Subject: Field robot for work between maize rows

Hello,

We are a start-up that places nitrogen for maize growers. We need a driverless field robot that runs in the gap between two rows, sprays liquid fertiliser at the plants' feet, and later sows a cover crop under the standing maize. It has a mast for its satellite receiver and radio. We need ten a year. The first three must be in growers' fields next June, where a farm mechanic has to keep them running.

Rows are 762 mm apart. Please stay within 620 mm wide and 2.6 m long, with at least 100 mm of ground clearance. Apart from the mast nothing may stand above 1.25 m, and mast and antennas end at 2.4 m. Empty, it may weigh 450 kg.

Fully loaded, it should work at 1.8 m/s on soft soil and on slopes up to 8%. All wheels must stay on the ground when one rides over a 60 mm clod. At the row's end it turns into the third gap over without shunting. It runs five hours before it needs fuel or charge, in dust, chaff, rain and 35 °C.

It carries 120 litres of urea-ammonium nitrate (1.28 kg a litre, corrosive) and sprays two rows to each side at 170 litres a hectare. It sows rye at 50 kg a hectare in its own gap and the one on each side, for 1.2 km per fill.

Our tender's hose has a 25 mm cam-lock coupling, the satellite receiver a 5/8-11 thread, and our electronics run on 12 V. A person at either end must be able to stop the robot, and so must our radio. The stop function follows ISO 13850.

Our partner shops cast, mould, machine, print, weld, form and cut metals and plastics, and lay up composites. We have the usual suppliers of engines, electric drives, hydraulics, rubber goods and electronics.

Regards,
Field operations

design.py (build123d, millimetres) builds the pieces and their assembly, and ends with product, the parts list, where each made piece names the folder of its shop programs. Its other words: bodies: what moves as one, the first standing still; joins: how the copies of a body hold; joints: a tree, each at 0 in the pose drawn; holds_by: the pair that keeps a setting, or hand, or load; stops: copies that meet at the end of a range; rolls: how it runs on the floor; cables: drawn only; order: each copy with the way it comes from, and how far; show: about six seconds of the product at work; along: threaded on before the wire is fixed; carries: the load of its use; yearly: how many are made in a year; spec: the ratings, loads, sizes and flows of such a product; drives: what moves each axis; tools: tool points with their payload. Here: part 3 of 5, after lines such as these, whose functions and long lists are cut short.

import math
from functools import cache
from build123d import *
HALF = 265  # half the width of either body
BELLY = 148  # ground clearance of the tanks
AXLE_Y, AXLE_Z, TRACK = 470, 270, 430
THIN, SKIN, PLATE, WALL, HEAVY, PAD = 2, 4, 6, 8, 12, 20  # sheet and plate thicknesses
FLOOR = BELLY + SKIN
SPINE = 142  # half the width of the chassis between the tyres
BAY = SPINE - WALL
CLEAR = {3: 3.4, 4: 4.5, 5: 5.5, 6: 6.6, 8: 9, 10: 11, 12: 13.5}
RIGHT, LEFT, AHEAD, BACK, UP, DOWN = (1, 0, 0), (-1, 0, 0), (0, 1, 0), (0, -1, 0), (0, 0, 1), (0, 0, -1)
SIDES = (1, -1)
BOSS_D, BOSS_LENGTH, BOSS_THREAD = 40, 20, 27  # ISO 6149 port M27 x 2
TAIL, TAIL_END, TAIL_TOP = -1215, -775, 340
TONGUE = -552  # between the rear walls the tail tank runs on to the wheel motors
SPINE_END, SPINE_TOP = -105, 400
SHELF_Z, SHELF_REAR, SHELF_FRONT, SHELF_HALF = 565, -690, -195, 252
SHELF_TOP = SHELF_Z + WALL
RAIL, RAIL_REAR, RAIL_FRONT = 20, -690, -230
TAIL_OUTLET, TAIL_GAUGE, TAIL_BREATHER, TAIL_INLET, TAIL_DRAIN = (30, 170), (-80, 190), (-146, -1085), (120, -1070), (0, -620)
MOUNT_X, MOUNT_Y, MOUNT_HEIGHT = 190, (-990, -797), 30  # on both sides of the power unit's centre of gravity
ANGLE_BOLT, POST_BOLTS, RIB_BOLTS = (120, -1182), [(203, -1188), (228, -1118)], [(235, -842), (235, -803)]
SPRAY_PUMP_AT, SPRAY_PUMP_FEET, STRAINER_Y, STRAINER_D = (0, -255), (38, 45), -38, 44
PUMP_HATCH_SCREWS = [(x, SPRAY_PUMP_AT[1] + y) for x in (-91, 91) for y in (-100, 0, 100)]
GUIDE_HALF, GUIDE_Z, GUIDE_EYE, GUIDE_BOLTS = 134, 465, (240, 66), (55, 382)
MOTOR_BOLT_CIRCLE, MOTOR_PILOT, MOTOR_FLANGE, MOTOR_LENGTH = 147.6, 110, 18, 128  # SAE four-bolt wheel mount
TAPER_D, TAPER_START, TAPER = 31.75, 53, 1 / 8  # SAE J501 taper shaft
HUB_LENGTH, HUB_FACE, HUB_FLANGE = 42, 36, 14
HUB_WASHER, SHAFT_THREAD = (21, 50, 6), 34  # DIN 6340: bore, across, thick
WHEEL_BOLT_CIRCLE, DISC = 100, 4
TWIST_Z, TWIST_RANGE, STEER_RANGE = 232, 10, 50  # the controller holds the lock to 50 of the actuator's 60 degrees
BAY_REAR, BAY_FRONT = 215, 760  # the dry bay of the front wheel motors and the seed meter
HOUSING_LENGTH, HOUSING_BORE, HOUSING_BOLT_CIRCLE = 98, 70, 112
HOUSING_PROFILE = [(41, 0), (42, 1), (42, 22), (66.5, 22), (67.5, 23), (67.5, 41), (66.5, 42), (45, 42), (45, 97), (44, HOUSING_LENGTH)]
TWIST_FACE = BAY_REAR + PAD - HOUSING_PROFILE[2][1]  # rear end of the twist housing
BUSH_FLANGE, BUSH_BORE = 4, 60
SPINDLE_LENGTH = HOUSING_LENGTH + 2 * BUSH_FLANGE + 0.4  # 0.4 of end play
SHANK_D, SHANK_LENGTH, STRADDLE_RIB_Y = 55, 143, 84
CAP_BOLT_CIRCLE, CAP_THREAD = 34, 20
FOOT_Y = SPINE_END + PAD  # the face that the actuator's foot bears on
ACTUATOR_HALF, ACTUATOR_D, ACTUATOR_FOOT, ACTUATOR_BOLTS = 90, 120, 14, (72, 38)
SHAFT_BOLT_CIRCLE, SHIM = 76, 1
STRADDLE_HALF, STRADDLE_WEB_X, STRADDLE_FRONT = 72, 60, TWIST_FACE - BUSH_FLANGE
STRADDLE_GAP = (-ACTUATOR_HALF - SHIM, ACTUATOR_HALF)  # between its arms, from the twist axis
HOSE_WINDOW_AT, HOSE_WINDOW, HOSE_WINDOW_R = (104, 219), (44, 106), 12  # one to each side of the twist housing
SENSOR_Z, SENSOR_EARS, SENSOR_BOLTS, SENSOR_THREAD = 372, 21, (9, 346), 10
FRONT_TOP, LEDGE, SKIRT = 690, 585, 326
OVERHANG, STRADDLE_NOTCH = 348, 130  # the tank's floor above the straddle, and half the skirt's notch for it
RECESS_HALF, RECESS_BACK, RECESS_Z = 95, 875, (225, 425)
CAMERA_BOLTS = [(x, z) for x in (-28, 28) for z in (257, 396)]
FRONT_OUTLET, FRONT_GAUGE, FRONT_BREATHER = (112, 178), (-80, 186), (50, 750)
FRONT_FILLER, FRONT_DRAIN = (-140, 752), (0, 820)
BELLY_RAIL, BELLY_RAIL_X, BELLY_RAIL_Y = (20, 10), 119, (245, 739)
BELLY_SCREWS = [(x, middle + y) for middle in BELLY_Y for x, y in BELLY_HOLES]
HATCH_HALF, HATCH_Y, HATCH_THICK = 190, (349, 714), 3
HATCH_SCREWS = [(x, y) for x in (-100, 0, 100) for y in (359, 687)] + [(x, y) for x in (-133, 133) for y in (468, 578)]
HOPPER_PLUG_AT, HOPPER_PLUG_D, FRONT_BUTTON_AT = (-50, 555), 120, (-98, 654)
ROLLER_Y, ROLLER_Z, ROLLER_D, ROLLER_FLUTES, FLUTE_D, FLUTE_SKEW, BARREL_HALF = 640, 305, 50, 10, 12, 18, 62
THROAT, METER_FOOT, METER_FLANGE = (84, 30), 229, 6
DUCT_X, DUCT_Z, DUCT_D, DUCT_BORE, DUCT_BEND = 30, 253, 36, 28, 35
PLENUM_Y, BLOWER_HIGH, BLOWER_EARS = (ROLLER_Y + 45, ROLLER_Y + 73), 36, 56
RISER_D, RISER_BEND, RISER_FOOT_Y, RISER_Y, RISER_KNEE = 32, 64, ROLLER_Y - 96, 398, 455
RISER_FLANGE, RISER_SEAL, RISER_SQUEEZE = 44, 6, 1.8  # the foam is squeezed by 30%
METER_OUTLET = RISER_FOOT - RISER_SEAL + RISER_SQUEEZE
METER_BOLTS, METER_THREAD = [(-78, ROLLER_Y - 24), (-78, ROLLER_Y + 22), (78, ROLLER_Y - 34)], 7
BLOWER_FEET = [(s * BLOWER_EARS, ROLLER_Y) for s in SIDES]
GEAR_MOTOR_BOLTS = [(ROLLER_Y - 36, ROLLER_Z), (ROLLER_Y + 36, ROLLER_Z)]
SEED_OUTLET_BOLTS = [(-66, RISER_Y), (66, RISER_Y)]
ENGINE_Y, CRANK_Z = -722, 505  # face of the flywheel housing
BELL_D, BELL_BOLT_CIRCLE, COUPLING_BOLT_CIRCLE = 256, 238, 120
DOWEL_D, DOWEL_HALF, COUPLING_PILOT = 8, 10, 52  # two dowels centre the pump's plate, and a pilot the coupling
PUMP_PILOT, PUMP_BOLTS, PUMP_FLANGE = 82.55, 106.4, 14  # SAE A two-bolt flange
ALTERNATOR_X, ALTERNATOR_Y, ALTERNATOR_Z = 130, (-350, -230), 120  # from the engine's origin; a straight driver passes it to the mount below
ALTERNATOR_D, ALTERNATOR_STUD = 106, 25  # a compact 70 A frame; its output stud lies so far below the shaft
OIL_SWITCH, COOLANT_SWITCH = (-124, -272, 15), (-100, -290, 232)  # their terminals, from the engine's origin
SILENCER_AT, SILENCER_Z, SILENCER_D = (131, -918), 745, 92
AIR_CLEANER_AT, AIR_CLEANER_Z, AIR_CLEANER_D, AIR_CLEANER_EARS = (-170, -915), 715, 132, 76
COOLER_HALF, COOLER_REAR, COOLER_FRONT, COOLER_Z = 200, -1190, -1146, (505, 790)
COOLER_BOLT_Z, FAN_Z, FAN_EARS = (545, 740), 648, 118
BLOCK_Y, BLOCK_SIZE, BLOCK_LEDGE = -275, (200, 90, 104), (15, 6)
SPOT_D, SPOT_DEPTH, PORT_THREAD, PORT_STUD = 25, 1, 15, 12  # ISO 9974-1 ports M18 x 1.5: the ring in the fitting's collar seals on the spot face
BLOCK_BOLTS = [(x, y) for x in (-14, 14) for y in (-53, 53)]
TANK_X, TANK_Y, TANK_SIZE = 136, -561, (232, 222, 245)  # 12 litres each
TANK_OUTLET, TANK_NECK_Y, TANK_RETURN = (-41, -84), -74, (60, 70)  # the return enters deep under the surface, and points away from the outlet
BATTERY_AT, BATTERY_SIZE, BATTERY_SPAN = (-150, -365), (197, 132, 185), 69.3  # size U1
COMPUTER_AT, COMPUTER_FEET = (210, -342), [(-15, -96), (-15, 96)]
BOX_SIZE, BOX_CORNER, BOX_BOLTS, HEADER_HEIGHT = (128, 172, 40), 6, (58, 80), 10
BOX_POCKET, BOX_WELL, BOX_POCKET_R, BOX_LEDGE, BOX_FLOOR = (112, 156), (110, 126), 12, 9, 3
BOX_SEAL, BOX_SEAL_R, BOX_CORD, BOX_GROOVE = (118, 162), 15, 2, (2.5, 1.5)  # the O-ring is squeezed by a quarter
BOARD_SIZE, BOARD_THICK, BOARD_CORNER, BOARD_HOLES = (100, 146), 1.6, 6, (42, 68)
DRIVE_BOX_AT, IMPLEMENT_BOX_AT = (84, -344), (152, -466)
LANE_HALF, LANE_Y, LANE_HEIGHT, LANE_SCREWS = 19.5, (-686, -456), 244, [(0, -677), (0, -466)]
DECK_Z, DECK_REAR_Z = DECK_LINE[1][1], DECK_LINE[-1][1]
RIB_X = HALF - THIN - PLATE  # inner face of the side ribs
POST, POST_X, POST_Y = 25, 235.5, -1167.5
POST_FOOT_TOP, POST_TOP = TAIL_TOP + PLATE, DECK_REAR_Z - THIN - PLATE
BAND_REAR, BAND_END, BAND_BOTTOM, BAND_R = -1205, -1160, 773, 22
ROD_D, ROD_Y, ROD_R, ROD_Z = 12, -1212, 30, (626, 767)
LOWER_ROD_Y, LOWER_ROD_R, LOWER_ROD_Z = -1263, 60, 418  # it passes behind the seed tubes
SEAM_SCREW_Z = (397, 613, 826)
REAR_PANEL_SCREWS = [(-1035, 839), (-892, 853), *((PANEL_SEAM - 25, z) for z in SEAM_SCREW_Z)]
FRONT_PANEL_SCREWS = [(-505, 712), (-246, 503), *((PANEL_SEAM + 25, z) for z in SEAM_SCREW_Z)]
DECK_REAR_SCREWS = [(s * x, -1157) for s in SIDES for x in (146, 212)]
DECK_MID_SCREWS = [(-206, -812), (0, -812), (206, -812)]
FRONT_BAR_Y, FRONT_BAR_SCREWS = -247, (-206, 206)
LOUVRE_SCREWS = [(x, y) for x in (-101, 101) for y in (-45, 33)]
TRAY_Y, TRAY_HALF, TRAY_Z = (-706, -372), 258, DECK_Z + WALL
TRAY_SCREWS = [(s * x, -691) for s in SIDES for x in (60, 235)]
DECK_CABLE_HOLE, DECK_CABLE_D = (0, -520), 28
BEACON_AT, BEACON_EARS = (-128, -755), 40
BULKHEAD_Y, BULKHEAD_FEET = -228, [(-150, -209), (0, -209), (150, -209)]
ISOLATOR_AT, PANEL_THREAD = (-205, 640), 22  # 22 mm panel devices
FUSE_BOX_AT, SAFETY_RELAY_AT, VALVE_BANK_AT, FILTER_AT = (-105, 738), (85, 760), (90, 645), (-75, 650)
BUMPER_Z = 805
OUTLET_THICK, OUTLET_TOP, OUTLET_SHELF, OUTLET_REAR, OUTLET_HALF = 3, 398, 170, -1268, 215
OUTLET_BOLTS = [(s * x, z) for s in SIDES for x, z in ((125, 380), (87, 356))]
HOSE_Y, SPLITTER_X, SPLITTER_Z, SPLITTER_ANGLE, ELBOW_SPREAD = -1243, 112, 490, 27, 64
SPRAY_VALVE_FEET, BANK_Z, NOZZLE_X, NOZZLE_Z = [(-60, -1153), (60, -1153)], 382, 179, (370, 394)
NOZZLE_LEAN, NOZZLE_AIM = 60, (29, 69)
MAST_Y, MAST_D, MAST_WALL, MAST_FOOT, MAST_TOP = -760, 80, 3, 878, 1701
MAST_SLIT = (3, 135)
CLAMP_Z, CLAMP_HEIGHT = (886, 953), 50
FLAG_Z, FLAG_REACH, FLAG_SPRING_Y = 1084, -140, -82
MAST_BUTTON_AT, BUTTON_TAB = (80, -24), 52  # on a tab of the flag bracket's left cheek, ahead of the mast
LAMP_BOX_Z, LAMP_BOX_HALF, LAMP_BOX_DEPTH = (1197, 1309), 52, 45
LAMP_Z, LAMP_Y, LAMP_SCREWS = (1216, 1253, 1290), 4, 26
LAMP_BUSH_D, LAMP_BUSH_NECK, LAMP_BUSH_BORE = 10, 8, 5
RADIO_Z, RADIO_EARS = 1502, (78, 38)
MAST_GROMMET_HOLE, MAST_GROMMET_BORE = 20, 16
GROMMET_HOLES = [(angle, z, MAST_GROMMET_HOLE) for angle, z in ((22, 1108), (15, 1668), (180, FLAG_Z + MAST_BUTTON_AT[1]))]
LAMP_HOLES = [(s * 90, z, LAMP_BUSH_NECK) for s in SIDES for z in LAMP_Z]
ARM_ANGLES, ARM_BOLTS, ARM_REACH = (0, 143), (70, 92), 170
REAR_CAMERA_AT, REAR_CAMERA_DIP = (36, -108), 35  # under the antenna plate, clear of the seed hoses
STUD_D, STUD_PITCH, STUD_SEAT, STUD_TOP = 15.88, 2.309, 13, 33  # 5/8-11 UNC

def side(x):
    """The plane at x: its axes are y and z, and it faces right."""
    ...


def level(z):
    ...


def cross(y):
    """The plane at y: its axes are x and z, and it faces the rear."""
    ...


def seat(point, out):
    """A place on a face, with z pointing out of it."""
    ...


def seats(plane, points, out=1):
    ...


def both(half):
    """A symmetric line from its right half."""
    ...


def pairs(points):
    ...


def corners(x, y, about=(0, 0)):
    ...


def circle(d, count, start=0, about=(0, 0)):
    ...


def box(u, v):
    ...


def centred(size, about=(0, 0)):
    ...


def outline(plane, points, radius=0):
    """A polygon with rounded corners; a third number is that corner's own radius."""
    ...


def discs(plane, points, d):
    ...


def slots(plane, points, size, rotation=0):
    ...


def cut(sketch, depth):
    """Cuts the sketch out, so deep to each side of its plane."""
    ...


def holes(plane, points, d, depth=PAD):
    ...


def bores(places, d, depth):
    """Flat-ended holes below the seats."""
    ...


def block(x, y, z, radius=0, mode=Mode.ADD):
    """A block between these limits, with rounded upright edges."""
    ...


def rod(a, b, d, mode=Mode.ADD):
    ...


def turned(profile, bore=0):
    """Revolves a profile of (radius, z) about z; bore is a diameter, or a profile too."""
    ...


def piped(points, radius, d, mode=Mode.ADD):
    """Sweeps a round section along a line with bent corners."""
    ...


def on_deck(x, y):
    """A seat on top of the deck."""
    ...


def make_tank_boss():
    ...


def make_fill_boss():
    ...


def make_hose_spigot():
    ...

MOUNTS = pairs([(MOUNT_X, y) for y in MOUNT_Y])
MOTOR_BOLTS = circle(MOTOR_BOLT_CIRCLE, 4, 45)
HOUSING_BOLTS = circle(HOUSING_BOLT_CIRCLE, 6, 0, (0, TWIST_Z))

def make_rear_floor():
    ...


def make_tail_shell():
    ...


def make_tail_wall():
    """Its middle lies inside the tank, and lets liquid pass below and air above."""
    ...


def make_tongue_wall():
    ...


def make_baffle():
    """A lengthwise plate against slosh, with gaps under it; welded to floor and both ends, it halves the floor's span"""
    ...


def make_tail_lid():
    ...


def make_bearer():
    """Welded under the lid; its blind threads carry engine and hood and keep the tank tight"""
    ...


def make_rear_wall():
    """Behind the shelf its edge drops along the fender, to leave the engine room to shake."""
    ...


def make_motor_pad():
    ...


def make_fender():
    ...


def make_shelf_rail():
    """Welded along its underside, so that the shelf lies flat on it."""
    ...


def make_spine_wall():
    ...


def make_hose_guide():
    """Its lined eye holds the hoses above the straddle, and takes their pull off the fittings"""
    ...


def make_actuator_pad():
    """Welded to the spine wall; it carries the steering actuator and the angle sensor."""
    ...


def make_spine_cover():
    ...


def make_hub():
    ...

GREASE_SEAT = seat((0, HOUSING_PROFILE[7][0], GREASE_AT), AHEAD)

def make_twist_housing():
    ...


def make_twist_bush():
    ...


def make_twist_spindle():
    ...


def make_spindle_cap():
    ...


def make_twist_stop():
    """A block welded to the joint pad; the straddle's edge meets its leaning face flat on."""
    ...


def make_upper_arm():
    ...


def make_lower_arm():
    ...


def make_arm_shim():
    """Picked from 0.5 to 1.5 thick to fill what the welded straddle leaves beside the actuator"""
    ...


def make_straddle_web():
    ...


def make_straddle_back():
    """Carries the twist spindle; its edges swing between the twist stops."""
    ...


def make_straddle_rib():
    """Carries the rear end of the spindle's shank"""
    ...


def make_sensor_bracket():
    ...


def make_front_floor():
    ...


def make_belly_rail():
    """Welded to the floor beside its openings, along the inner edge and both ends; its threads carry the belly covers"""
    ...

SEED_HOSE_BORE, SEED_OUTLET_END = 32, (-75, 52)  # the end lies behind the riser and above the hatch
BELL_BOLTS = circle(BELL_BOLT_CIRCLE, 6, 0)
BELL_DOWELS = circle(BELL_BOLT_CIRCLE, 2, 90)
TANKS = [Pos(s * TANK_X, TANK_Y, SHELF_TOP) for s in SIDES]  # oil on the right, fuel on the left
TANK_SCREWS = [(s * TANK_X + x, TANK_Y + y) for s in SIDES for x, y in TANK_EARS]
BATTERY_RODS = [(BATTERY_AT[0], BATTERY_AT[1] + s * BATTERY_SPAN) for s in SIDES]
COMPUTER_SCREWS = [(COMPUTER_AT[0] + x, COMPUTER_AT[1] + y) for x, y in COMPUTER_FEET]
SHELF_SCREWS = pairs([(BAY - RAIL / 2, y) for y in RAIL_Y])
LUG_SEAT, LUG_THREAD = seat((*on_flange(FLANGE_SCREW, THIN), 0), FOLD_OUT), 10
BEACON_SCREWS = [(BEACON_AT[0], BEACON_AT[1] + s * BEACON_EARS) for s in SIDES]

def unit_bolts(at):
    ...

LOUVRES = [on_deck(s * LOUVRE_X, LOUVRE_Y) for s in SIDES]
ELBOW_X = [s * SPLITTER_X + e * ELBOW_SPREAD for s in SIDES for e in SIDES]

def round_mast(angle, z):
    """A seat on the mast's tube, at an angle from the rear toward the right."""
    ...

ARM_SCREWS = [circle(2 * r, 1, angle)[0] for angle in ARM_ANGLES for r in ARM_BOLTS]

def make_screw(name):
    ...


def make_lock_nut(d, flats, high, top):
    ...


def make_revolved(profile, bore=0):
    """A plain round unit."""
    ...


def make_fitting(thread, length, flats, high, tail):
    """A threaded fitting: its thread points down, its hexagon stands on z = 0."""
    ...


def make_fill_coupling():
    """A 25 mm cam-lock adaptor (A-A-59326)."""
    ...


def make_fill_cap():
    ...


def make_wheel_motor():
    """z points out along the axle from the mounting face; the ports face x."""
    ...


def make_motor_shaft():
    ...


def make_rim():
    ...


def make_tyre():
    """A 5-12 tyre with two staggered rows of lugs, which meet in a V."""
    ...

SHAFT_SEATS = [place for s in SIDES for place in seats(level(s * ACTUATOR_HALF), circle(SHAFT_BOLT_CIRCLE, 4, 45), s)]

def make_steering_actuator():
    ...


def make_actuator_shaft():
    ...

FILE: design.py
def make_angle_sensor():
    with BuildPart() as sensor:
        turned([(10, -6), (10, 0), (15, 0), (15, 30), (12, 34)])
        extrude(slots(Plane.XY, [(0, 0)], (2 * SENSOR_EARS + 12, 16), 90), amount=4)
        holes(Plane.XY, [(0, s * SENSOR_EARS) for s in SIDES], CLEAR[4])
    return sensor.part


# ======================================================================== Bought: power unit
ENGINE_FOOT = TAIL_TOP + MOUNT_HEIGHT - CRANK_Z
BELL_SEATS, DOWEL_SEATS = seats(Plane.XZ, BELL_BOLTS, -1), seats(Plane.XZ, BELL_DOWELS, -1)
FLYWHEEL_SEATS = seats(cross(-28), circle(COUPLING_BOLT_CIRCLE, 3, 90), -1)
EXHAUST_SEAT = Pos(SILENCER_AT[0], SILENCER_AT[1] - ENGINE_Y, SILENCER_Z - CRANK_Z)
INTAKE_SEATS = [Pos(AIR_CLEANER_AT[0], AIR_CLEANER_AT[1] - ENGINE_Y + s * AIR_CLEANER_EARS, AIR_CLEANER_Z - CRANK_Z) for s in SIDES]


def make_engine():
    """A water-cooled twin; the origin lies on the crank's axis, in the face of the flywheel housing."""
    exhaust, intake = EXHAUST_SEAT.position, (INTAKE_SEATS[0].position + INTAKE_SEATS[1].position) / 2
    with BuildPart() as engine:
        rod((0, -70, 0), (0, 0, 0), BELL_D)
        extrude(outline(cross(-68), both([(96, -95, 10), (96, 40, 30), (72, 80, 30), (72, 165)])), amount=247)  # crankcase
        block((-100, 100), (-300, -85), (-155, -95), 25)  # sump
        block((-78, 78), (-308, -92), (165, 255), 12)  # head
        extrude(outline(cross(-125), both([(54, 255), (48, 305, 18)])), amount=170)  # rocker cover
        rod((85, -210, 15), (186, -210, 68), 28)  # oil filler and dipstick, behind the right rear panel
        rod((180, -210, 65), (196, -210, 73), 40)
        rod((95, -180, -146), (118, -180, -146), 14)  # oil drain
        extrude(outline(cross(-315), [(-135, -65), (90, -65), (90, 110), (-135, 110)], 35), amount=30)  # timing case
        block((-125, -70), (-300, -200), (50, 135), 10)  # injection pump and stop solenoid
        for terminal in (OIL_SWITCH, COOLANT_SWITCH):
            rod((-70, *terminal[1:]), terminal, 20)
        rod((-135, -230, -10), (-135, -60, -10), 80)  # starter
        rod((-128, -170, 44), (-128, -62, 44), 46)
        rod(*((ALTERNATOR_X, y, ALTERNATOR_Z) for y in ALTERNATOR_Y), ALTERNATOR_D)  # alternator
        extrude(discs(cross(ALTERNATOR_Y[0]), [(ALTERNATOR_X, ALTERNATOR_Z)], 56), amount=18)  # its pulley
        block((60, 110), (-300, -270), (105, 135))
        extrude(outline(cross(-374), [(-93, 5, 55), (1, -93, 55), (ALTERNATOR_X + 58, ALTERNATOR_Z, 36), (ALTERNATOR_X + 2, ALTERNATOR_Z + 58, 36)]), amount=2)  # belt guard
        for x, z in ((52, 52), (74, 72)):
            rod((x, -375, z), (x, -340, z), 8)
        rod((90, -150, -20), (160, -150, -20), 68)  # oil filter
        rod((-40, -300, 235), (-40, -322, 235), 50)  # thermostat
        rod((-40, -318, 235), (-40, -318, 305), 30)
        block((70, exhaust.X + 36), (exhaust.Y - 70, exhaust.Y + 70), (exhaust.Z - 60, exhaust.Z - 2), 20)  # heat shield
        block((78, exhaust.X + 35), (exhaust.Y - 69, exhaust.Y + 69), (exhaust.Z - 59, exhaust.Z), 19, Mode.SUBTRACT)
        block((70, exhaust.X + 26), (exhaust.Y - 60, exhaust.Y + 60), (exhaust.Z - 50, exhaust.Z), 20)  # exhaust manifold
        block((intake.X - 10, -70), (intake.Y - 86, intake.Y + 86), (intake.Z - 20, intake.Z), 8)  # intake
        for y in MOUNT_Y:
            block((-MOUNT_X - 18, MOUNT_X + 18), (y - ENGINE_Y - 20, y - ENGINE_Y + 20), (ENGINE_FOOT, ENGINE_FOOT + 10), 10)
            extrude(outline(cross(y - ENGINE_Y), both([(165, ENGINE_FOOT + 5), (90, -60)])), amount=4, both=True)
        holes(level(ENGINE_FOOT), [(x, y - ENGINE_Y) for x, y in MOUNTS], CLEAR[8], 10)
        rod((0, -62, 0), (0, 0, 0), 220, Mode.SUBTRACT)
        rod((0, -350, 0), (0, 0, 0), 40.1, Mode.SUBTRACT)
        bores(BELL_SEATS, 8, 20)
        bores(DOWEL_SEATS, DOWEL_D, DOWEL_HALF)
        bores([EXHAUST_SEAT], 27, 22)
        bores(INTAKE_SEATS, 6, 14)
    return engine.part


def make_crankshaft():
    with BuildPart() as crank:
        rod((0, -350, 0), (0, -40, 0), 40)
        rod((0, -61.8, 0), (0, -28, 0), 212)  # flywheel
        rod((0, -370, 0), (0, -345.2, 0), 100)  # pulley
        bores(FLYWHEEL_SEATS, 8, 16)
        rod((0, -33, 0), (0, -28, 0), COUPLING_PILOT + 0.03, Mode.SUBTRACT)
    return crank.part


def make_coupling():
    with BuildPart() as coupling:
        rod((0, -32, 0), (0, -28, 0), COUPLING_PILOT)
        rod((0, -28, 0), (0, -20, 0), 150)
        rod((0, -20, 0), (0, -8, 0), 88)
        rod((0, -8, 0), (0, 8, 0), 46)
        holes(cross(-28), circle(COUPLING_BOLT_CIRCLE, 3, 90), CLEAR[8], WALL)
        rod((0, -22, 0), (0, 8, 0), 19.08, Mode.SUBTRACT)  # 4 deeper than the pump's shaft goes
        block((-2.42, 2.42), (-22, 8), (0, 12), mode=Mode.SUBTRACT)
    return coupling.part


PUMP_INLET = (-10, 72, -100)  # low and across from the tank's outlet, so that the suction hose is long enough to flex

def make_pump():
    """A variable piston pump with a gear pump behind it; the origin lies in its mounting face."""
    with BuildPart() as pump:
        rod((0, -6, 0), (0, 0, 0), PUMP_PILOT - 0.03)
        extrude(outline(Plane.XZ, [(-82, 0, 14), (0, -58, 48), (82, 0, 14), (0, 58, 48)]), amount=-PUMP_FLANGE)
        rod((0, 0, 0), (0, 54, 0), 66)
        extrude(outline(cross(54), box((-68, 68), (-58, 52)), 16), amount=-128)
        block((-98, -60), (80, 150), (-20, 30), 6)  # swashplate control
        rod((-84, 62, 5), (-84, 168, 5), 30)
        extrude(outline(cross(182), box((-40, 40), (-44, 44)), 22), amount=-90)
        rod((-45, PUMP_INLET[1], -50), (-45, PUMP_INLET[1], PUMP_INLET[2] - 13), 26)
        rod((-45, *PUMP_INLET[1:]), PUMP_INLET, 19)
        rod((-60, 165, -44), (-84, 165, -44), 16)  # bypass valve for towing, reached through the hand hole
        holes(Plane.XZ, circle(PUMP_BOLTS, 2), CLEAR[10], PUMP_FLANGE)
        rod((0, -6, 0), (0, 120, 0), 19.15, Mode.SUBTRACT)
        rod((0, 20, 0), (0, 40, 0), 30.1, Mode.SUBTRACT)
    return pump.part


def make_pump_shaft():
    with BuildPart() as shaft:
        rod((0, -38, 0), (0, 119.9, 0), 19.05)
        rod((0, 20.05, 0), (0, 39.95, 0), 30)  # its bearing
        block((-2.4, 2.4), (-36, -14), (0, 11.7))
    return shaft.part


def make_engine_mount():
    with BuildPart() as mount:
        turned([(4, -20), (4, 0), (20, 0), (20, 3), (18, MOUNT_HEIGHT / 2, 30), (20, MOUNT_HEIGHT - 3), (20, MOUNT_HEIGHT)])
        bores([Pos(0, 0, MOUNT_HEIGHT)], 8, 12)
    return mount.part


def make_silencer():
    with BuildPart() as silencer:
        turned([(13.5, -18), (13.5, 0), (20, 0), (20, 14), (SILENCER_D / 2, 24, 10), (SILENCER_D / 2, 290, 22), (17, 308, 4), (17, 347)])
        extrude(discs(level(290), circle(66, 3, 60), 9), amount=16)  # nuts of the spark arrester
        bores([Pos(0, 0, 347)], 31, 120)
    return silencer.part


def make_air_cleaner():
    ribs = [p for z in (198, 212, 226, 240) for p in ((62, z), (69, z), (69, z + 5), (62, z + 5))]
    with BuildPart() as cleaner:
        turned([(30, 0), (30, 12), (60, 30), (60, 150), (AIR_CLEANER_D / 2, 152), (AIR_CLEANER_D / 2, 186), (62, 188), *ribs, (64, 250), (64, 275, 12), (30, 277)])
        extrude(slots(Plane.XY, [(0, 0)], (2 * AIR_CLEANER_EARS + 18, 20), 90), amount=6)
        holes(Plane.XY, [(0, s * AIR_CLEANER_EARS) for s in SIDES], CLEAR[6])
    return cleaner.part


COOLER_SEATS = [seat((s * COOLER_HALF, POST_Y, z), (s, 0, 0)) for s in SIDES for z in COOLER_BOLT_Z]
FAN_SEATS = seats(cross(COOLER_FRONT), corners(FAN_EARS, FAN_EARS, (0, FAN_Z)), -1)
COOLER_PORT_X = 172


def make_cooler():
    """Engine radiator and oil cooler in one block."""
    with BuildPart() as cooler:
        block((-COOLER_HALF, COOLER_HALF), (COOLER_REAR, COOLER_FRONT), COOLER_Z, 2)
        with BuildSketch(cross(COOLER_REAR)):
            with Locations((0, sum(COOLER_Z) / 2)):
                with GridLocations(9, 0, 41, 1):
                    Rectangle(6, COOLER_Z[1] - COOLER_Z[0] - 20)
        extrude(amount=-4, mode=Mode.SUBTRACT)
        for z in ((COOLER_Z[0] - 40, COOLER_Z[0] + 8), (COOLER_Z[1] - 8, COOLER_Z[1] + 32)):
            extrude(outline(Plane.YZ, box((COOLER_REAR + 6, COOLER_FRONT - 1), z), 10), amount=COOLER_HALF - 6, both=True)
        rod((0, -1170, COOLER_Z[1] + 30), (0, -1170, COOLER_Z[1] + 46), 36)  # cap
        bores(COOLER_SEATS + FAN_SEATS, 6, 14)
    return cooler.part


def make_screen_mesh():
    with BuildPart() as mesh:
        with BuildSketch(Plane.XZ):
            Rectangle(2 * COOLER_HALF - 8, COOLER_Z[1] - COOLER_Z[0] - 6)
            with GridLocations(124, 8, 3, 32):
                Rectangle(123, 7, mode=Mode.SUBTRACT)
        extrude(amount=1)
    return mesh.part


def make_fan_motor():
    """Ring, struts and motor; z points forward from the cooler's face."""
    with BuildPart() as fan:
        turned([(138, 0), (138, 40)], 268)
        turned([(40, 34), (40, 60), (34, 64)])
        for angle in (45, 135):
            extrude(slots(level(34), [(0, 0)], (274, 10), angle), amount=6)
        for (x, y), angle in zip(corners(FAN_EARS - 8, FAN_EARS - 8), (45, -45, -45, 45)):
            extrude(slots(Plane.XY, [(x, y)], (42, 20), angle), amount=4)
        holes(Plane.XY, corners(FAN_EARS, FAN_EARS), CLEAR[6])
        bores([seat((0, 0, 34), DOWN)], 10.1, 20)
    return fan.part


def make_fan_rotor():
    """It draws the air in from the rear, through the chaff screen first and then the cooler."""
    with BuildPart() as rotor:
        turned([(38, 6), (38, 31), (5, 31), (5, 53.9)])
        with PolarLocations(82, 7), Locations(Pos(0, 0, 18.5) * Rot(-22, 0, 0)):
            Box(94, 52, 2)
    return rotor.part


# ======================================================================== Bought: electrics, valves and sensors
def make_battery():
    x, y, z = BATTERY_SIZE
    with BuildPart() as battery:
        block((-x / 2, x / 2), (-y / 2, y / 2), (0, z), 8)
        fillet(battery.edges().group_by(Axis.Z)[-1], 6)
        extrude(discs(level(z), [(74, -40), (74, 40)], 16), amount=14)
    return battery.part


def make_computer():
    with BuildPart() as computer:
        block((-42, 30), (-88, 88), (0, 190), 4)
        with BuildSketch(side(30)):
            with Locations((0, 95)), GridLocations(0, 14, 1, 13):
                Rectangle(166, 4)
        extrude(amount=12)
        block((-24, -6), (-103, 103), (0, 4), 3)
        holes(Plane.XY, COMPUTER_FEET, CLEAR[5])
    return computer.part


UNIT_SEATS = seats(Plane.XY, unit_bolts((0, 0)), -1)


def make_panel_box(width, high, depth):
    """A sealed box with a lid, standing on its back."""
    with BuildPart() as case:
        extrude(outline(Plane.XY, centred((width - 4, high - 4)), 5), amount=depth - 12)
        extrude(outline(level(depth - 12), centred((width, high)), 7), amount=12)
        bores(UNIT_SEATS, 6, 12)
    return case.part


def make_valve_bank():
    """y is down, z forward from the bulkhead."""
    with BuildPart() as bank:
        block((-45, 45), (-10, 40), (0, 66), 2)
        block((-22, 22), (-52, -10), (12, 56), 2)
        rod((-52, -32, 34), (52, -32, 34), 34)
        rod((-20, 18, 66), (-20, 18, 84), 14)  # hand pump that frees the brakes
        rod((-20, 18, 84), (-20, 18, 94), 32)
        bores(UNIT_SEATS, 6, 12)
    return bank.part


def make_oil_filter():
    with BuildPart() as unit:
        block((-38, 38), (-22, 20), (0, 108), 6)
        rod((0, 20, 74), (0, 140, 74), 76)
        bores(UNIT_SEATS, 6, 12)
    return unit.part


def make_isolator():
    with BuildPart() as switch:
        turned([(PANEL_THREAD / 2, -32), (PANEL_THREAD / 2, 0), (26, 0), (26, 8), (14, 12), (14, 18)])
        extrude(slots(level(18), [(0, 0)], (52, 12)), amount=16)
    return switch.part


def make_spray_pump():
    """Selector valve, strainer, diaphragm pump and flow meter on one foot."""
    with BuildPart() as pump:
        block((-48, 48), (-55, 55), (0, 12), 8)
        rod((0, -20, 58), (0, 70, 58), 82)
        block((-48, 48), (-58, -15), (8, 106), 10)
        rod((TAIL_OUTLET[0], -40, TAIL_OUTLET[1] - BELLY), (TAIL_OUTLET[0], -80, TAIL_OUTLET[1] - BELLY), 19)  # from the tail tank
        block((-74, -40), (-50, -26), (16, 42), 4)
        rod((-62, STRAINER_Y, 40), (-62, STRAINER_Y, 72), 19)  # from the front tank
        rod((20, STRAINER_Y, 100), (20, STRAINER_Y, 140), 40)
        rod((0, STRAINER_Y, 10), (0, STRAINER_Y, -22), STRAINER_D)
        bores(seats(Plane.XY, corners(*SPRAY_PUMP_FEET), -1), 5, 10)
    return pump.part


NOZZLE_SEATS = seats(cross(-1195), pairs([(NOZZLE_X, z) for z in NOZZLE_Z]))


def make_spray_valves():
    base = TAIL_TOP + WALL
    with BuildPart() as bank:
        block((-NOZZLE_X - 10, NOZZLE_X + 10), (-1195, -1163), (BANK_Z - 22, BANK_Z + 22), 3)
        for x, y in SPRAY_VALVE_FEET:
            block((x - 12, x + 12), (-1195, y + 8), (base, base + 5))
            block((x - 12, x + 12), (-1195, -1163), (base, BANK_Z))
        for x in (-62, 0, 62):
            block((x - 17, x + 17), (-1195, -1163), (BANK_Z + 16, BANK_Z + 58), 5)
            rod((x, -1179, BANK_Z + 58), (x, -1179, BANK_Z + 68), 14)
        holes(level(base), SPRAY_VALVE_FEET, CLEAR[6], 5)
        bores(NOZZLE_SEATS, 12, 12)
    return bank.part


def make_front_camera():
    """A stereo head over a laser scanner; y points forward from its back."""
    with BuildPart() as camera:
        extrude(outline(Plane.XZ, box((-40, 40), (247, 406)), 6), amount=-5)
        block((-52, 52), (4, 100), (272, 340), 8)
        extrude(outline(cross(4), box((-70, 70), (345, 386)), 16), amount=-70)
        for s in SIDES:
            rod((s * 38, 70, 365), (s * 38, 88, 365), 34)
        holes(Plane.XZ, CAMERA_BOLTS, CLEAR[5], 5)
    return camera.part


def make_blower():
    """It hangs under the meter; the air enters round its motor."""
    top, low = METER_FOOT, METER_FOOT - BLOWER_HIGH
    with BuildPart() as blower:
        rod((0, ROLLER_Y, top), (0, ROLLER_Y, low), 88)
        block((-30, 30), (ROLLER_Y, PLENUM_Y[0]), (low, top))
        extrude(slots(level(top), [(0, ROLLER_Y)], (2 * BLOWER_EARS + 14, 16)), amount=-4)
        holes(level(top), BLOWER_FEET, CLEAR[4])
        bores([seat((0, ROLLER_Y, low), DOWN)], 68, 32)
        block((-26, 26), (ROLLER_Y, PLENUM_Y[0]), (top - 30, top - 4), mode=Mode.SUBTRACT)
        rod((0, ROLLER_Y, top), (0, ROLLER_Y, top - 70), 44)
    return blower.part


def make_gear_motor():
    """Its flange closes the meter's barrel; x points out along the shaft."""
    with BuildPart() as motor:
        extrude(slots(Plane.YZ, [(0, 0)], (88, 58)), amount=3)
        extrude(outline(side(3), box((-22, 22), (-42, 22)), 5), amount=34)
        rod((20, 21, -24), (20, 79, -24), 31)
        holes(Plane.YZ, [(y - ROLLER_Y, 0) for y, _ in GEAR_MOTOR_BOLTS], CLEAR[4], 3)
        rod((0, 0, 0), (30, 0, 0), 8.06, Mode.SUBTRACT)
    return motor.part


def make_gear_motor_shaft():
    with BuildPart() as shaft:
        rod((-19, 0, 0), (29.9, 0, 0), 8)
        block((-19, -0.5), (-5, 5), (-5, -3), mode=Mode.SUBTRACT)
    return shaft.part


def make_beacon():
    with BuildPart() as beacon:
        turned([(33, 0), (33, 32), (31, 33), (31, 78, 8), (15, 80)])
        extrude(slots(Plane.XY, [(0, 0)], (2 * BEACON_EARS + 13, 16), 90), amount=4)
        holes(Plane.XY, [(0, s * BEACON_EARS) for s in SIDES], CLEAR[5])
    return beacon.part


def make_implement_plug():
    """With its clip, for the 12 mm rod along x."""
    with BuildPart() as plug:
        extrude(outline(side(-40), box((-30, 4), (8, 44)), 7), amount=46)
        rod((4, -13, 26), (26, -13, 26), 20)
        block((-10, 10), (-8, 8), (-2.5, 10))
        rod((-12, 0, 0), (12, 0, 0), ROD_D, Mode.SUBTRACT)
    return plug.part


CLAMP_SEATS = seats(side(10), [(-50, 12), (-50, CLAMP_HEIGHT - 12)])


def make_band_clamp():
    with BuildPart() as clamp:
        turned([(MAST_D / 2 + 2, 0), (MAST_D / 2 + 2, CLAMP_HEIGHT)])
        block((-16, 10), (-58, -36), (1, CLAMP_HEIGHT - 1), 2)
        block((-MAST_SLIT[0] / 2, MAST_SLIT[0] / 2), (-MAST_D, 0), (0, CLAMP_HEIGHT), mode=Mode.SUBTRACT)
        holes(Plane.XY, [(0, 0)], MAST_D, CLAMP_HEIGHT)
        bores(CLAMP_SEATS, 6, 26)
        bores(CLAMP_SEATS, CLEAR[6], 10)
    return clamp.part


def make_lamp():
    with BuildPart() as lamp:
        extrude(slots(Plane.XY, [(0, 0)], (70, 30)), amount=20)
        fillet(lamp.edges().group_by(Axis.Z)[-1], 9)
        holes(Plane.XY, pairs([(LAMP_SCREWS, 0)]), CLEAR[3])
        bores(seats(level(20), pairs([(LAMP_SCREWS, 0)])), 7, 14)
    return lamp.part


RADIO_LEADS = (45, -30)


def make_radio():
    """y points forward into its plate."""
    with BuildPart() as radio:
        extrude(outline(Plane.XZ, box((-70, 70), (-54, 86)), 8), amount=52)
        extrude(outline(Plane.XZ, box((-72, 72), (-62, -52)), 3), amount=57)
        extrude(outline(Plane.XZ, box((-69, 69), (-86, -60)), 6), amount=54)
        with BuildSketch(cross(-52)):
            with Locations((-39, 16), (39, 16)), GridLocations(8, 0, 7, 1):
                Rectangle(4, 128)
            with Locations((0, 16)):
                Rectangle(16, 128)
        extrude(amount=4)
        extrude(slots(Plane.XZ, [(0, s * RADIO_EARS[1]) for s in SIDES], (2 * RADIO_EARS[0] + 16, 22)), amount=12)
        holes(Plane.XZ, corners(*RADIO_EARS), CLEAR[5], 12)
        for s in SIDES:
            with Locations((s * RADIO_LEADS[0], RADIO_LEADS[1], 118)):
                Cone(10, 6, 66)
            with Locations((s * RADIO_LEADS[0], RADIO_LEADS[1], -105)):
                Cone(4, 11, 40)
        rod((0, -30, -96), (0, -30, -84), 14)
    return radio.part


def make_receiver():
    with BuildPart() as receiver:
        turned([(68, 0), (84, 8, 14), (91, 50), (95, 51), (95, 56), (94, 57), (94, 76, 6), (86, 86), (78, 88), (74, 94, 8), (20, 98)])
        extrude(slots(cross(-70), [(0, 27)], (72, 38)), amount=22)  # key pad
        cut(slots(cross(-92), [(0, 27)], (50, 20)), 2)
        bores([seat((0, 0, 0), DOWN)], STUD_D, STUD_TOP - STUD_SEAT + 2)
    return receiver.part


WHIP = [(4, -10), (4, 0), (17, 0), (17, 10), (7, 22), (6.5, 60), (3, 64), (3, 100), (5.5, 104), (5.5, 146), (1.5, 154), (1.5, 318), (5.5, 326), (5.5, 376), (2, 384), (2, 398)]
SHORT_WHIP = [(4, -22), (4, 0), (7, 0), (7, 20), (5.5, 22), (5.5, 80), (2.5, 110), (2.5, 300), (3.5, 302), (3.5, 310)]
LONG_WHIP = [(4, -10), (4, 0), (13, 0), (13, 28), (18, 32), (18, 88), (5, 94), (5, 108), (1.5, 112), (1.5, 440)]
FLAG_SPRING = [(4, -10), (4, 0), *(p for k in range(13) for p in ((10, 6 * k), (10, 6 * k + 4), (8.5, 6 * k + 5))), (8.5, 78)]
STOP_BUTTON = [(11, -30), (11, 0), (15, 0), (15, 10), (10, 12), (10, 20), (20, 20), (20, 32, 6), (8, 35)]
HOSE_BUMPER = [(11, -10), (11, 0), (19, 0), (19, 7), (16, 13, 3), (8, 14)]
DOWEL = [(0.4 * DOWEL_D, 0), (DOWEL_D / 2, 0.8), (DOWEL_D / 2, 2 * DOWEL_HALF - 0.8), (0.4 * DOWEL_D, 2 * DOWEL_HALF)]
TANK_PLUG = [(13, -14), (13.5, -13.5), (13.5, 0), (21, 0), (21, 9, 2), (10, 10)]
FILLER_CAP = [(13, -14), (13.5, -13.5), (13.5, 0), (39, 0), (39, 3, 1), (31, 5), (29, 3), (25, 3), (23, 6)]
SENSOR_MAGNET = [(3, -10), (3, 0), (11, 0), (11, 30.5)]
COOLER_SPACER = [(10, 0), (10, POST_X - POST / 2 - COOLER_HALF - THIN)]
GROMMET = [(14.5, -2), (15.4, 0), (DECK_CABLE_D / 2, 0), (DECK_CABLE_D / 2, SKIN), (18, SKIN), (18, SKIN + 2)]
LAMP_BUSH = [(LAMP_BUSH_NECK / 2 - 0.05, -4), (LAMP_BUSH_NECK / 2 - 0.05, 0), (LAMP_BUSH_D / 2, 0), (LAMP_BUSH_D / 2, LAMP_BOX_HALF - MAST_D / 2)]
HOSE_CLIP = [(14, -4), (14, 4)]


def make_box_seal():
    """An O-ring as it lies in its groove."""
    with BuildPart() as seal:
        path = outline(Plane.XY, centred(BOX_SEAL), BOX_SEAL_R).wire()
        sweep(discs(Plane(path @ 0, z_dir=path % 0), [(0, 0)], BOX_CORD), path)
    return seal.part


def make_edge_trim(slot, sheet, lip, rotation=90):
    """Lines a slot; z points out from the sheet's face."""
    length, width = slot
    with BuildPart() as trim:
        for wider, z, high in ((lip, 0, 1.5), (0, -sheet, sheet), (2, -sheet - 1.5, 1.5)):
            extrude(slots(level(z), [(0, 0)], (length + wider, width + wider), rotation), amount=high)
        cut(slots(Plane.XY, [(0, 0)], (length - 4, width - 4), rotation), PAD)
    return trim.part


def make_window_trim():
    """Lines a hose window of the joint pad; z points back from the pad's rear face."""
    with BuildPart() as trim:
        for lip, z, high in ((3, 0, 1.5), (0, -PAD, PAD), (1, -PAD - 1.5, 1.5)):
            extrude(outline(level(z), centred([size + 2 * lip for size in HOSE_WINDOW]), HOSE_WINDOW_R + lip), amount=high)
        cut(outline(Plane.XY, centred([size - 4 for size in HOSE_WINDOW]), HOSE_WINDOW_R - 2), 2 * PAD)
    return trim.part


def make_mast_grommet():
    """Outer lip, neck and inner lip, each bent to the mast's tube."""
    r, neck = MAST_D / 2, MAST_GROMMET_HOLE / 2
    with BuildPart() as grommet:
        for lip, inner, outer in ((neck + 2.5, r, r + 1.5), (neck, r - MAST_WALL, r), (neck + 1, r - MAST_WALL - 1.5, r - MAST_WALL)):
            with BuildPart():
                turned([(lip, -10), (lip, 2)], MAST_GROMMET_BORE)
                with BuildSketch(Plane.XZ), Locations((0, -r)):
                    Circle(outer)
                    Circle(inner, mode=Mode.SUBTRACT)
                extrude(amount=r, both=True, mode=Mode.INTERSECT)
    return grommet.part


# ======================================================================== Bought: seed outlets
ELBOW_AXIS, ELBOW_TOP, BARB, BARB_BORE, TUBE_D = 20, 55, 20, 17, 25
SPLIT = Vector(math.sin(math.radians(SPLITTER_ANGLE)), 0, -math.cos(math.radians(SPLITTER_ANGLE)))
TUBE_LINE = [SPLIT * 28, SPLIT * (ELBOW_SPREAD / SPLIT.X), Vector(ELBOW_SPREAD, 0, OUTLET_SHELF + ELBOW_TOP - 20 - SPLITTER_Z)]


def make_outlet_elbow():
    with BuildPart() as elbow:
        turned([(9, 0), (9, 7), (13, 9), (13, ELBOW_TOP - 20), (BARB / 2, ELBOW_TOP - 20), (BARB / 2, ELBOW_TOP)])
        rod((0, 0, ELBOW_AXIS + 1), (30, 0, ELBOW_AXIS + 1), 21)
        rod((0, 0, ELBOW_AXIS + 1), (30, 0, ELBOW_AXIS + 1), BARB_BORE, Mode.SUBTRACT)
        bores([Pos(0, 0, ELBOW_TOP)], BARB_BORE + 0.2, ELBOW_TOP - ELBOW_AXIS + 8)
        bores([seat((0, 0, 0), DOWN)], 5, 9)
    return elbow.part


def make_outlet_tube():
    with BuildPart() as tube:
        piped(TUBE_LINE, 330, TUBE_D)
        piped(TUBE_LINE, 330, BARB, Mode.SUBTRACT)
    return tube.part


def make_splitter():
    legs = [Vector(s * SPLIT.X, 0, SPLIT.Z) for s in SIDES]
    with BuildPart() as splitter:
        turned([(17, -8), (19, 0), (19, 8), (SEED_HOSE_BORE / 2, 8), (SEED_HOSE_BORE / 2, 40)])
        for leg in legs:
            rod(leg * 2, leg * 28, TUBE_D - 1)
            rod(leg * 28, leg * 46, BARB)
        for leg in legs:
            rod(leg * -6, leg * 46, BARB_BORE, Mode.SUBTRACT)
        bores([Pos(0, 0, 40)], DUCT_BORE, 39)
    return splitter.part


# ======================================================================== Places
WHEEL_NAMES = ["rear right wheel", "rear left wheel", "front right wheel", "front left wheel"]
WHEEL_AT = [(s, e * AXLE_Y) for e in (-1, 1) for s in SIDES]
MOTORS = [Location(Plane((s * SPINE, y, AXLE_Z), x_dir=UP if y < 0 else BACK, z_dir=(s, 0, 0))) for s, y in WHEEL_AT]
HUBS = [at * Pos(0, 0, TAPER_START) for at in MOTORS]
RIMS = [at * Pos(0, 0, TRACK / 2 - SPINE) for at in MOTORS]
TYRES = [Pos(s * TRACK / 2, y, AXLE_Z) * Rot(0, 90, 0) for s, y in WHEEL_AT]
TWIST = Location(Plane((0, TWIST_FACE, TWIST_Z), x_dir=RIGHT, z_dir=AHEAD))
SPINDLE = TWIST * Pos(0, 0, -BUSH_FLANGE)
PIVOT = Pos(0, 0, TWIST_Z)
ARM_TOP = TWIST_Z + ACTUATOR_HALF + HEAVY
ENGINE = Pos(0, ENGINE_Y, CRANK_Z)
PUMP = ENGINE * Pos(0, PAD, 0)
BLOCK = Pos(0, BLOCK_Y, SPINE_TOP)
FAN = Location(Plane((0, COOLER_FRONT, FAN_Z), x_dir=RIGHT, z_dir=AHEAD))
MAST = Pos(0, MAST_Y, 0)
CLAMPS = [MAST * Pos(0, 0, z) for z in CLAMP_Z]
MAST_GROMMETS = [MAST * round_mast(angle, z) for angle, z, _ in GROMMET_HOLES]
MAST_HEAD = MAST * Pos(0, 0, MAST_TOP + WALL)
BOXES = [Pos(*DRIVE_BOX_AT, SHELF_TOP), Pos(*IMPLEMENT_BOX_AT, TRAY_Z + SKIN)]
LID_TOP = BOX_SIZE[2] + SKIN
FLIPS = [Location(), Rot(0, 180, 0)]  # a flat piece of the right side, turned over for the left
BREATHERS = [Pos(*TAIL_BREATHER, TAIL_TOP - WALL + BOSS_LENGTH), Pos(*FRONT_BREATHER, FRONT_TOP)]  # the tail's boss ends flush under its lid, and traps no air
GAUGES = [seat((TAIL_GAUGE[0], TONGUE, TAIL_GAUGE[1]), AHEAD), seat((FRONT_GAUGE[0], BAY_FRONT, FRONT_GAUGE[1]), BACK)]
DRAINS = seats(level(FLOOR - BOSS_LENGTH), [TAIL_DRAIN, FRONT_DRAIN], -1)  # their bosses end flush with the tanks' floors
TANK_BOSSES = [BREATHERS[0], GAUGES[0], BREATHERS[1], GAUGES[1], *DRAINS]
FILLER = Pos(*FRONT_FILLER, FRONT_TOP)
SPOT = Pos(0, 0, -SPOT_DEPTH)
TANK_SPIGOTS = [seat((*TANK_OUTLET, 0), DOWN), seat((TANK_RETURN[0], -TANK_SIZE[1] / 2, TANK_RETURN[1]), BACK)]
HOSE_SPIGOTS = [*seats(cross(TONGUE), [TAIL_OUTLET], -1), *seats(cross(BAY_FRONT), [FRONT_OUTLET]), *(TANKS[0] * at for at in TANK_SPIGOTS)]
NECK_FOOT = Pos(0, TANK_NECK_Y, TANK_SIZE[2] - THIN)
LAMPS = [Location(Plane((s * LAMP_BOX_HALF, MAST_Y + LAMP_Y, z), x_dir=AHEAD, z_dir=(s, 0, 0))) for s in SIDES for z in LAMP_Z]
LAMP_BUSHES = [MAST * round_mast(angle, z) for angle, z, _ in LAMP_HOLES]
RADIO = MAST * Pos(0, -MAST_D / 2 - PLATE, RADIO_Z)
ARMS = [MAST_HEAD * Rot(0, 0, angle) for angle in ARM_ANGLES]
SPLITTERS = [Pos(s * SPLITTER_X, HOSE_Y, SPLITTER_Z) for s in SIDES]
TUBES = [at * Rot(0, 0, turn) for at in SPLITTERS for turn in (0, 180)]
ELBOWS = [Pos(x, HOSE_Y, OUTLET_SHELF) * Rot(0, 0, turn) for x, turn in zip(ELBOW_X, (-15, -80, -100, -165))]
CLIPS = [at * clip for at in TUBES for clip in (seat(SPLIT * 39, SPLIT), Pos(TUBE_LINE[2] + Vector(0, 0, 10)))]
# The stop buttons are far from the centre joint: one on the mast, in reach from the tail, and one on the hatch, in reach from the nose.
PANEL_DEVICES = [MAST * seat((-MAST_D / 2 - SKIN, MAST_BUTTON_AT[0], FLAG_Z + MAST_BUTTON_AT[1]), LEFT), Pos(*FRONT_BUTTON_AT, FRONT_TOP),
                 *seats(cross(BULKHEAD_Y + THIN), [ISOLATOR_AT], -1), *seats(cross(BAND_REAR), [(0, BUMPER_Z)])]
PANEL_NUTS = [at * Pos(0, 0, -sheet - 5) for at, sheet in zip(PANEL_DEVICES, (SKIN, HATCH_THICK, THIN, THIN))]
REAR_CAMERA = MAST * Location(Plane((*REAR_CAMERA_AT, MAST_TOP), x_dir=BACK, z_dir=DOWN))
RISER_SEALS = [Pos(s * DUCT_X, y, z) for y, z in ((RISER_FOOT_Y, METER_OUTLET), (RISER_Y, FRONT_TOP - HATCH_THICK - RISER_SEAL)) for s in SIDES]
NOZZLES = [Location(Plane(at.position, x_dir=Vector(DOWN).rotate(Axis.Y, -math.copysign(aim, at.position.X)), z_dir=BACK)) for at, aim in zip(NOZZLE_SEATS, NOZZLE_AIM * 2)]
PLUG_AT = (-182, LOWER_ROD_Y, LOWER_ROD_Z)


def on_bulkhead(at, out):
    return Location(Plane((at[0], BULKHEAD_Y + THIN * (out == AHEAD), at[1]), x_dir=RIGHT, z_dir=out))


def within(frames, places):
    return [frame * at for frame in frames for at in places]


def on_sides(points):
    return [seat((s * HALF, y, z), (s, 0, 0)) for s in SIDES for y, z in points]


def on_top(z, points):
    return seats(level(z), points)


# Each set of screws: its standard and size, and the seats of its heads.
SCREWS = {
    "Motor screw": ("ISO4762 M12x45", within(MOTORS, on_top(MOTOR_FLANGE, MOTOR_BOLTS))),
    "Wheel bolt": ("ISO4017 M12x20", within(HUBS, on_top(HUB_FACE + DISC, circle(WHEEL_BOLT_CIRCLE, 4, 45)))),
    "Housing screw": ("ISO4762 M10x40", seats(cross(TWIST_FACE + HOUSING_PROFILE[6][1]), HOUSING_BOLTS, -1)),
    "Cap screw": ("ISO4762 M10x30", within([SPINDLE], on_top(SPINDLE_LENGTH + HEAVY, circle(CAP_BOLT_CIRCLE, 3, 90)))),
    "Guide screw": ("ISO4762 M6x16", seats(cross(SPINE_END + SKIN), pairs([GUIDE_BOLTS]), -1)),
    "Foot screw": ("ISO4762 M12x30", seats(cross(FOOT_Y + ACTUATOR_FOOT), corners(*ACTUATOR_BOLTS, (0, TWIST_Z)), -1)),
    "Shaft screw": ("ISO4762 M12x30", [PIVOT * at * Pos(0, 0, HEAVY + SHIM * (at.position.Z < 0)) for at in SHAFT_SEATS]),
    "Bracket screw": ("ISO4762 M5x12", seats(cross(FOOT_Y + SKIN), pairs([SENSOR_BOLTS]), -1)),
    "Sensor screw": ("ISO4762 M4x10", on_top(SENSOR_Z + 4, [(0, s * SENSOR_EARS) for s in SIDES])),
    "Belly screw": ("ISO7380 M6x35", seats(level(BELLY - PAD), BELLY_SCREWS, -1)),
    "Camera screw": ("ISO4762 M5x12", seats(cross(RECESS_BACK + WALL + 5), CAMERA_BOLTS, -1)),
    "Hatch screw": ("ISO7380 M5x10", on_top(FRONT_TOP, HATCH_SCREWS)),
    "Seed outlet screw": ("ISO4762 M4x16", on_top(FRONT_TOP + 5, SEED_OUTLET_BOLTS)),
    "Meter screw": ("ISO4762 M5x16", seats(level(OVERHANG - METER_FLANGE), METER_BOLTS, -1)),
    "Blower screw": ("TAPPING 4.2x16", seats(level(METER_FOOT - 4), BLOWER_FEET, -1)),
    "Gear motor screw": ("TAPPING 4.2x16", seats(side(BARREL_HALF + 3), GEAR_MOTOR_BOLTS)),
    "Pump hatch screw": ("ISO7380 M5x10", seats(level(BELLY - SKIN), PUMP_HATCH_SCREWS, -1)),
    "Spray pump screw": ("ISO7380 M5x12", seats(level(BELLY - SKIN), corners(*SPRAY_PUMP_FEET, SPRAY_PUMP_AT), -1)),
    "Block screw": ("ISO4762 M6x16", within([BLOCK], on_top(BLOCK_LEDGE[1], BLOCK_BOLTS))),
    "Coupling screw": ("ISO4762 M8x20", [ENGINE * at * Pos(0, 0, 8) for at in FLYWHEEL_SEATS]),
    "Bell screw": ("ISO4762 M8x35", [PUMP * at for at in BELL_SEATS]),
    "Pump bolt": ("ISO4017 M10x30", within([PUMP], seats(cross(PUMP_FLANGE), circle(PUMP_BOLTS, 2), -1))),
    "Engine screw": ("ISO4762 M8x20", on_top(TAIL_TOP + MOUNT_HEIGHT + 10, MOUNTS)),
    "Air cleaner screw": ("ISO4762 M6x16", [ENGINE * at * Pos(0, 0, 6) for at in INTAKE_SEATS]),
    "Angle screw": ("ISO4762 M8x25", on_top(TAIL_TOP + WALL, pairs([ANGLE_BOLT]))),
    "Spray valve screw": ("ISO4762 M6x12", on_top(TAIL_TOP + WALL + 5, SPRAY_VALVE_FEET)),
    "Shelf screw": ("ISO4762 M6x20", on_top(SHELF_TOP, SHELF_SCREWS)),
    "Tank screw": ("ISO4762 M5x10", on_top(SHELF_TOP + THIN, TANK_SCREWS)),
    "Duct screw": ("ISO4762 M5x12", on_top(SHELF_TOP + SKIN, LANE_SCREWS)),
    "Computer screw": ("ISO4762 M5x12", on_top(SHELF_TOP + 4, COMPUTER_SCREWS)),
    "Battery rod": ("ROD M6x212", on_top(SHELF_Z + 205, BATTERY_RODS)),
    "Board screw": ("ISO4762 M3x6", within(BOXES, on_top(BOX_LEDGE + BOARD_THICK, corners(*BOARD_HOLES)))),
    "Box screw": ("ISO4762 M4x50", within(BOXES, on_top(LID_TOP, corners(*BOX_BOLTS)))),
    "Frame bolt": ("ISO4017 M8x25", on_top(POST_FOOT_TOP, pairs(POST_BOLTS + RIB_BOLTS))),
    "Bulkhead screw": ("ISO7380 M6x10", on_top(SHELF_TOP + THIN, BULKHEAD_FEET)),
    "Box mount screw": ("ISO7380 M6x12", seats(cross(BULKHEAD_Y + THIN), unit_bolts(FUSE_BOX_AT) + unit_bolts(SAFETY_RELAY_AT), -1)),
    "Valve mount screw": ("ISO7380 M6x12", seats(cross(BULKHEAD_Y), unit_bolts(VALVE_BANK_AT) + unit_bolts(FILTER_AT))),

    "Fan screw": ("ISO4762 M6x16", [at * Pos(0, 0, 4) for at in FAN_SEATS]),
    "Cooler screw": ("ISO4762 M6x35", [at * Pos(0, 0, POST_X - POST / 2 + THIN - COOLER_HALF) for at in COOLER_SEATS]),
    "Louvre screw": ("TAPPING 2.9x9.5", within(LOUVRES, seats(level(-THIN), LOUVRE_SCREWS, -1))),
    "Deck screw": ("ISO7380 M6x10", [on_deck(*p) for p in DECK_REAR_SCREWS + DECK_MID_SCREWS + [(x, FRONT_BAR_Y) for x in FRONT_BAR_SCREWS]]),
    "Tray screw": ("ISO7380 M6x20", on_top(TRAY_Z + SKIN, TRAY_SCREWS)),
    "Beacon screw": ("ISO4762 M5x16", on_top(DECK_Z + SKIN + 4, BEACON_SCREWS)),
    "Panel screw": ("ISO7380 M6x10", on_sides(REAR_PANEL_SCREWS + FRONT_PANEL_SCREWS)
                    + [Pos(0, 0, z) * flip * LUG_SEAT * Pos(0, 0, THIN) for flip in FLIPS for z in SEAM_SCREW_Z]),
    "Outlet bolt": ("ISO4017 M6x12", seats(cross(TAIL - OUTLET_THICK), OUTLET_BOLTS)),
    "Elbow screw": ("ISO7380 M5x10", seats(level(OUTLET_SHELF - OUTLET_THICK), [(x, HOSE_Y) for x in ELBOW_X], -1)),
    "Clamp screw": ("ISO4762 M6x25", within(CLAMPS, CLAMP_SEATS)),
    "Lamp screw": ("ISO4762 M3x10", within(LAMPS, on_top(6, pairs([(LAMP_SCREWS, 0)])))),
    "Radio screw": ("ISO4762 M5x20", within([RADIO], seats(cross(-12), corners(*RADIO_EARS)))),
    "Arm screw": ("ISO7380 M5x16", within([MAST_HEAD], on_top(WALL, ARM_SCREWS))),
}


def copies(shape, places):
    return [at * shape for at in places]


def screws(name):
    return copies(make_screw(SCREWS[name][0]), SCREWS[name][1])


if __name__ == "__main__":
    assembly = Compound(children=[
        Pos(0, 0, BELLY) * make_rear_floor(),  # Rear floor-1
        Pos(0, 0, FLOOR) * make_tail_shell(),  # Tail shell-1
        Pos(0, TAIL_END, 0) * make_tail_wall(),  # Tail wall-1
        Pos(0, TONGUE, 0) * make_tongue_wall(),  # Tongue wall-1
        Pos(0, 0, TAIL_TOP - WALL) * make_tail_lid(),  # Tail lid-1
        Pos(0, 0, TAIL_TOP - WALL) * make_bearer(),  # Bearer-1
        Pos(-SKIN / 2, 0, FLOOR) * make_baffle(),  # Baffle-1
        *copies(make_rear_wall(), [Pos(BAY, 0, 0), Pos(-SPINE, 0, 0)]),  # Rear wall
        *copies(make_motor_pad(), within(MOTORS, [Pos(0, 0, -WALL - PAD)])),  # Motor pad
        *copies(make_fender(), [Pos(SPINE, 0, 0), Pos(1 - RIB_X, 0, 0)]),  # Fender
        *copies(make_shelf_rail(), [Pos(s * (BAY - RAIL / 2), 0, SHELF_Z) for s in SIDES]),  # Shelf rail
        Pos(0, SPINE_END, 0) * make_spine_wall(),  # Spine wall-1
        Pos(0, FOOT_Y, 0) * make_actuator_pad(),  # Actuator pad-1
        Pos(0, 0, SPINE_TOP - WALL) * make_spine_cover(),  # Spine cover-1
        Pos(0, SPINE_END, 0) * make_hose_guide(),  # Hose guide-1
        Location(Plane((0, SPINE_END + SKIN, GUIDE_Z), x_dir=RIGHT, z_dir=AHEAD)) * make_edge_trim(GUIDE_EYE, SKIN, 8, 0),  # Guide trim-1
        *copies(make_tank_boss(), within(TANK_BOSSES, [Pos(0, 0, -BOSS_LENGTH)])),  # Tank boss
        *copies(make_hose_spigot(), HOSE_SPIGOTS),  # Hose spigot
        *copies(make_revolved(TANK_PLUG), BREATHERS),  # Tank plug
        DRAINS[0] * make_fitting(27, 14, 32, 8, [(10, 13)]),  # Relief plug-1
        DRAINS[1] * make_fitting(27, 14, 32, 8, []),  # Drain plug-1
        FILLER * Pos(0, 0, -BOSS_LENGTH) * make_fill_boss(),  # Fill boss-1
        FILLER * make_fill_coupling(),  # Fill coupling-1
        FILLER * make_fill_cap(),  # Fill cap-1
        *copies(make_fitting(27, 14, 32, 12, [(12, 38), (7, 45)]), GAUGES),  # Level sensor
        *copies(make_wheel_motor(), MOTORS),  # Wheel motor
        *copies(make_motor_shaft(), MOTORS),  # Motor shaft
        *copies(make_hub(), HUBS),  # Hub
        *copies(make_revolved([(HUB_WASHER[1] / 2, 0), (HUB_WASHER[1] / 2, HUB_WASHER[2])], HUB_WASHER[0]), within(HUBS, [Pos(0, 0, HUB_LENGTH)])),  # Hub washer
        *copies(make_lock_nut(20, 30, 18, 24), within(HUBS, [Pos(0, 0, HUB_LENGTH + HUB_WASHER[2])])),  # Hub nut
        *copies(make_rim(), RIMS),  # Rim
        *copies(make_tyre(), TYRES),  # Tyre
        TWIST * make_twist_housing(),  # Twist housing-1
        *copies(make_twist_bush(), [TWIST, TWIST * Pos(0, 0, HOUSING_LENGTH) * Rot(180, 0, 0)]),  # Twist bush
        TWIST * GREASE_SEAT * make_fitting(6, 5.5, 7, 3, [(2.2, 5), (3.2, 6.5), (3.2, 8), (1.8, 10)]),  # Grease nipple-1
        *copies(make_twist_stop(), [Pos(0, BAY_REAR - PAD / 2, TWIST_Z) * Rot(0, 0, turn) for turn in (0, 180)]),  # Twist stop
        SPINDLE * make_twist_spindle(),  # Twist spindle-1
        SPINDLE * Pos(0, 0, SPINDLE_LENGTH) * make_spindle_cap(),  # Spindle cap-1
        PIVOT * make_steering_actuator(),  # Steering actuator-1
        PIVOT * make_actuator_shaft(),  # Actuator shaft-1
        Location() * make_sensor_bracket(),  # Sensor bracket-1
        Pos(0, 0, SENSOR_Z) * make_angle_sensor(),  # Angle sensor-1
        Pos(0, 0, ARM_TOP) * make_revolved(SENSOR_MAGNET),  # Sensor magnet-1
        PIVOT * Pos(0, 0, ACTUATOR_HALF) * make_upper_arm(),  # Upper arm-1
        PIVOT * Pos(0, 0, STRADDLE_GAP[0]) * make_arm_shim(),  # Arm shim-1
        PIVOT * Pos(0, 0, STRADDLE_GAP[0] - HEAVY) * make_lower_arm(),  # Lower arm-1
        *copies(make_straddle_web(), [PIVOT * Pos(x, 0, 0) for x in (STRADDLE_WEB_X, -STRADDLE_WEB_X - PLATE)]),  # Straddle web
        PIVOT * Pos(0, STRADDLE_FRONT, 0) * make_straddle_back(),  # Straddle back-1
        PIVOT * Pos(0, STRADDLE_RIB_Y, 0) * make_straddle_rib(),  # Straddle rib-1
        Location() * make_front_floor(),  # Front floor-1
        *copies(make_belly_rail(), [Pos(s * BELLY_RAIL_X, 0, FLOOR) for s in SIDES]),  # Belly rail
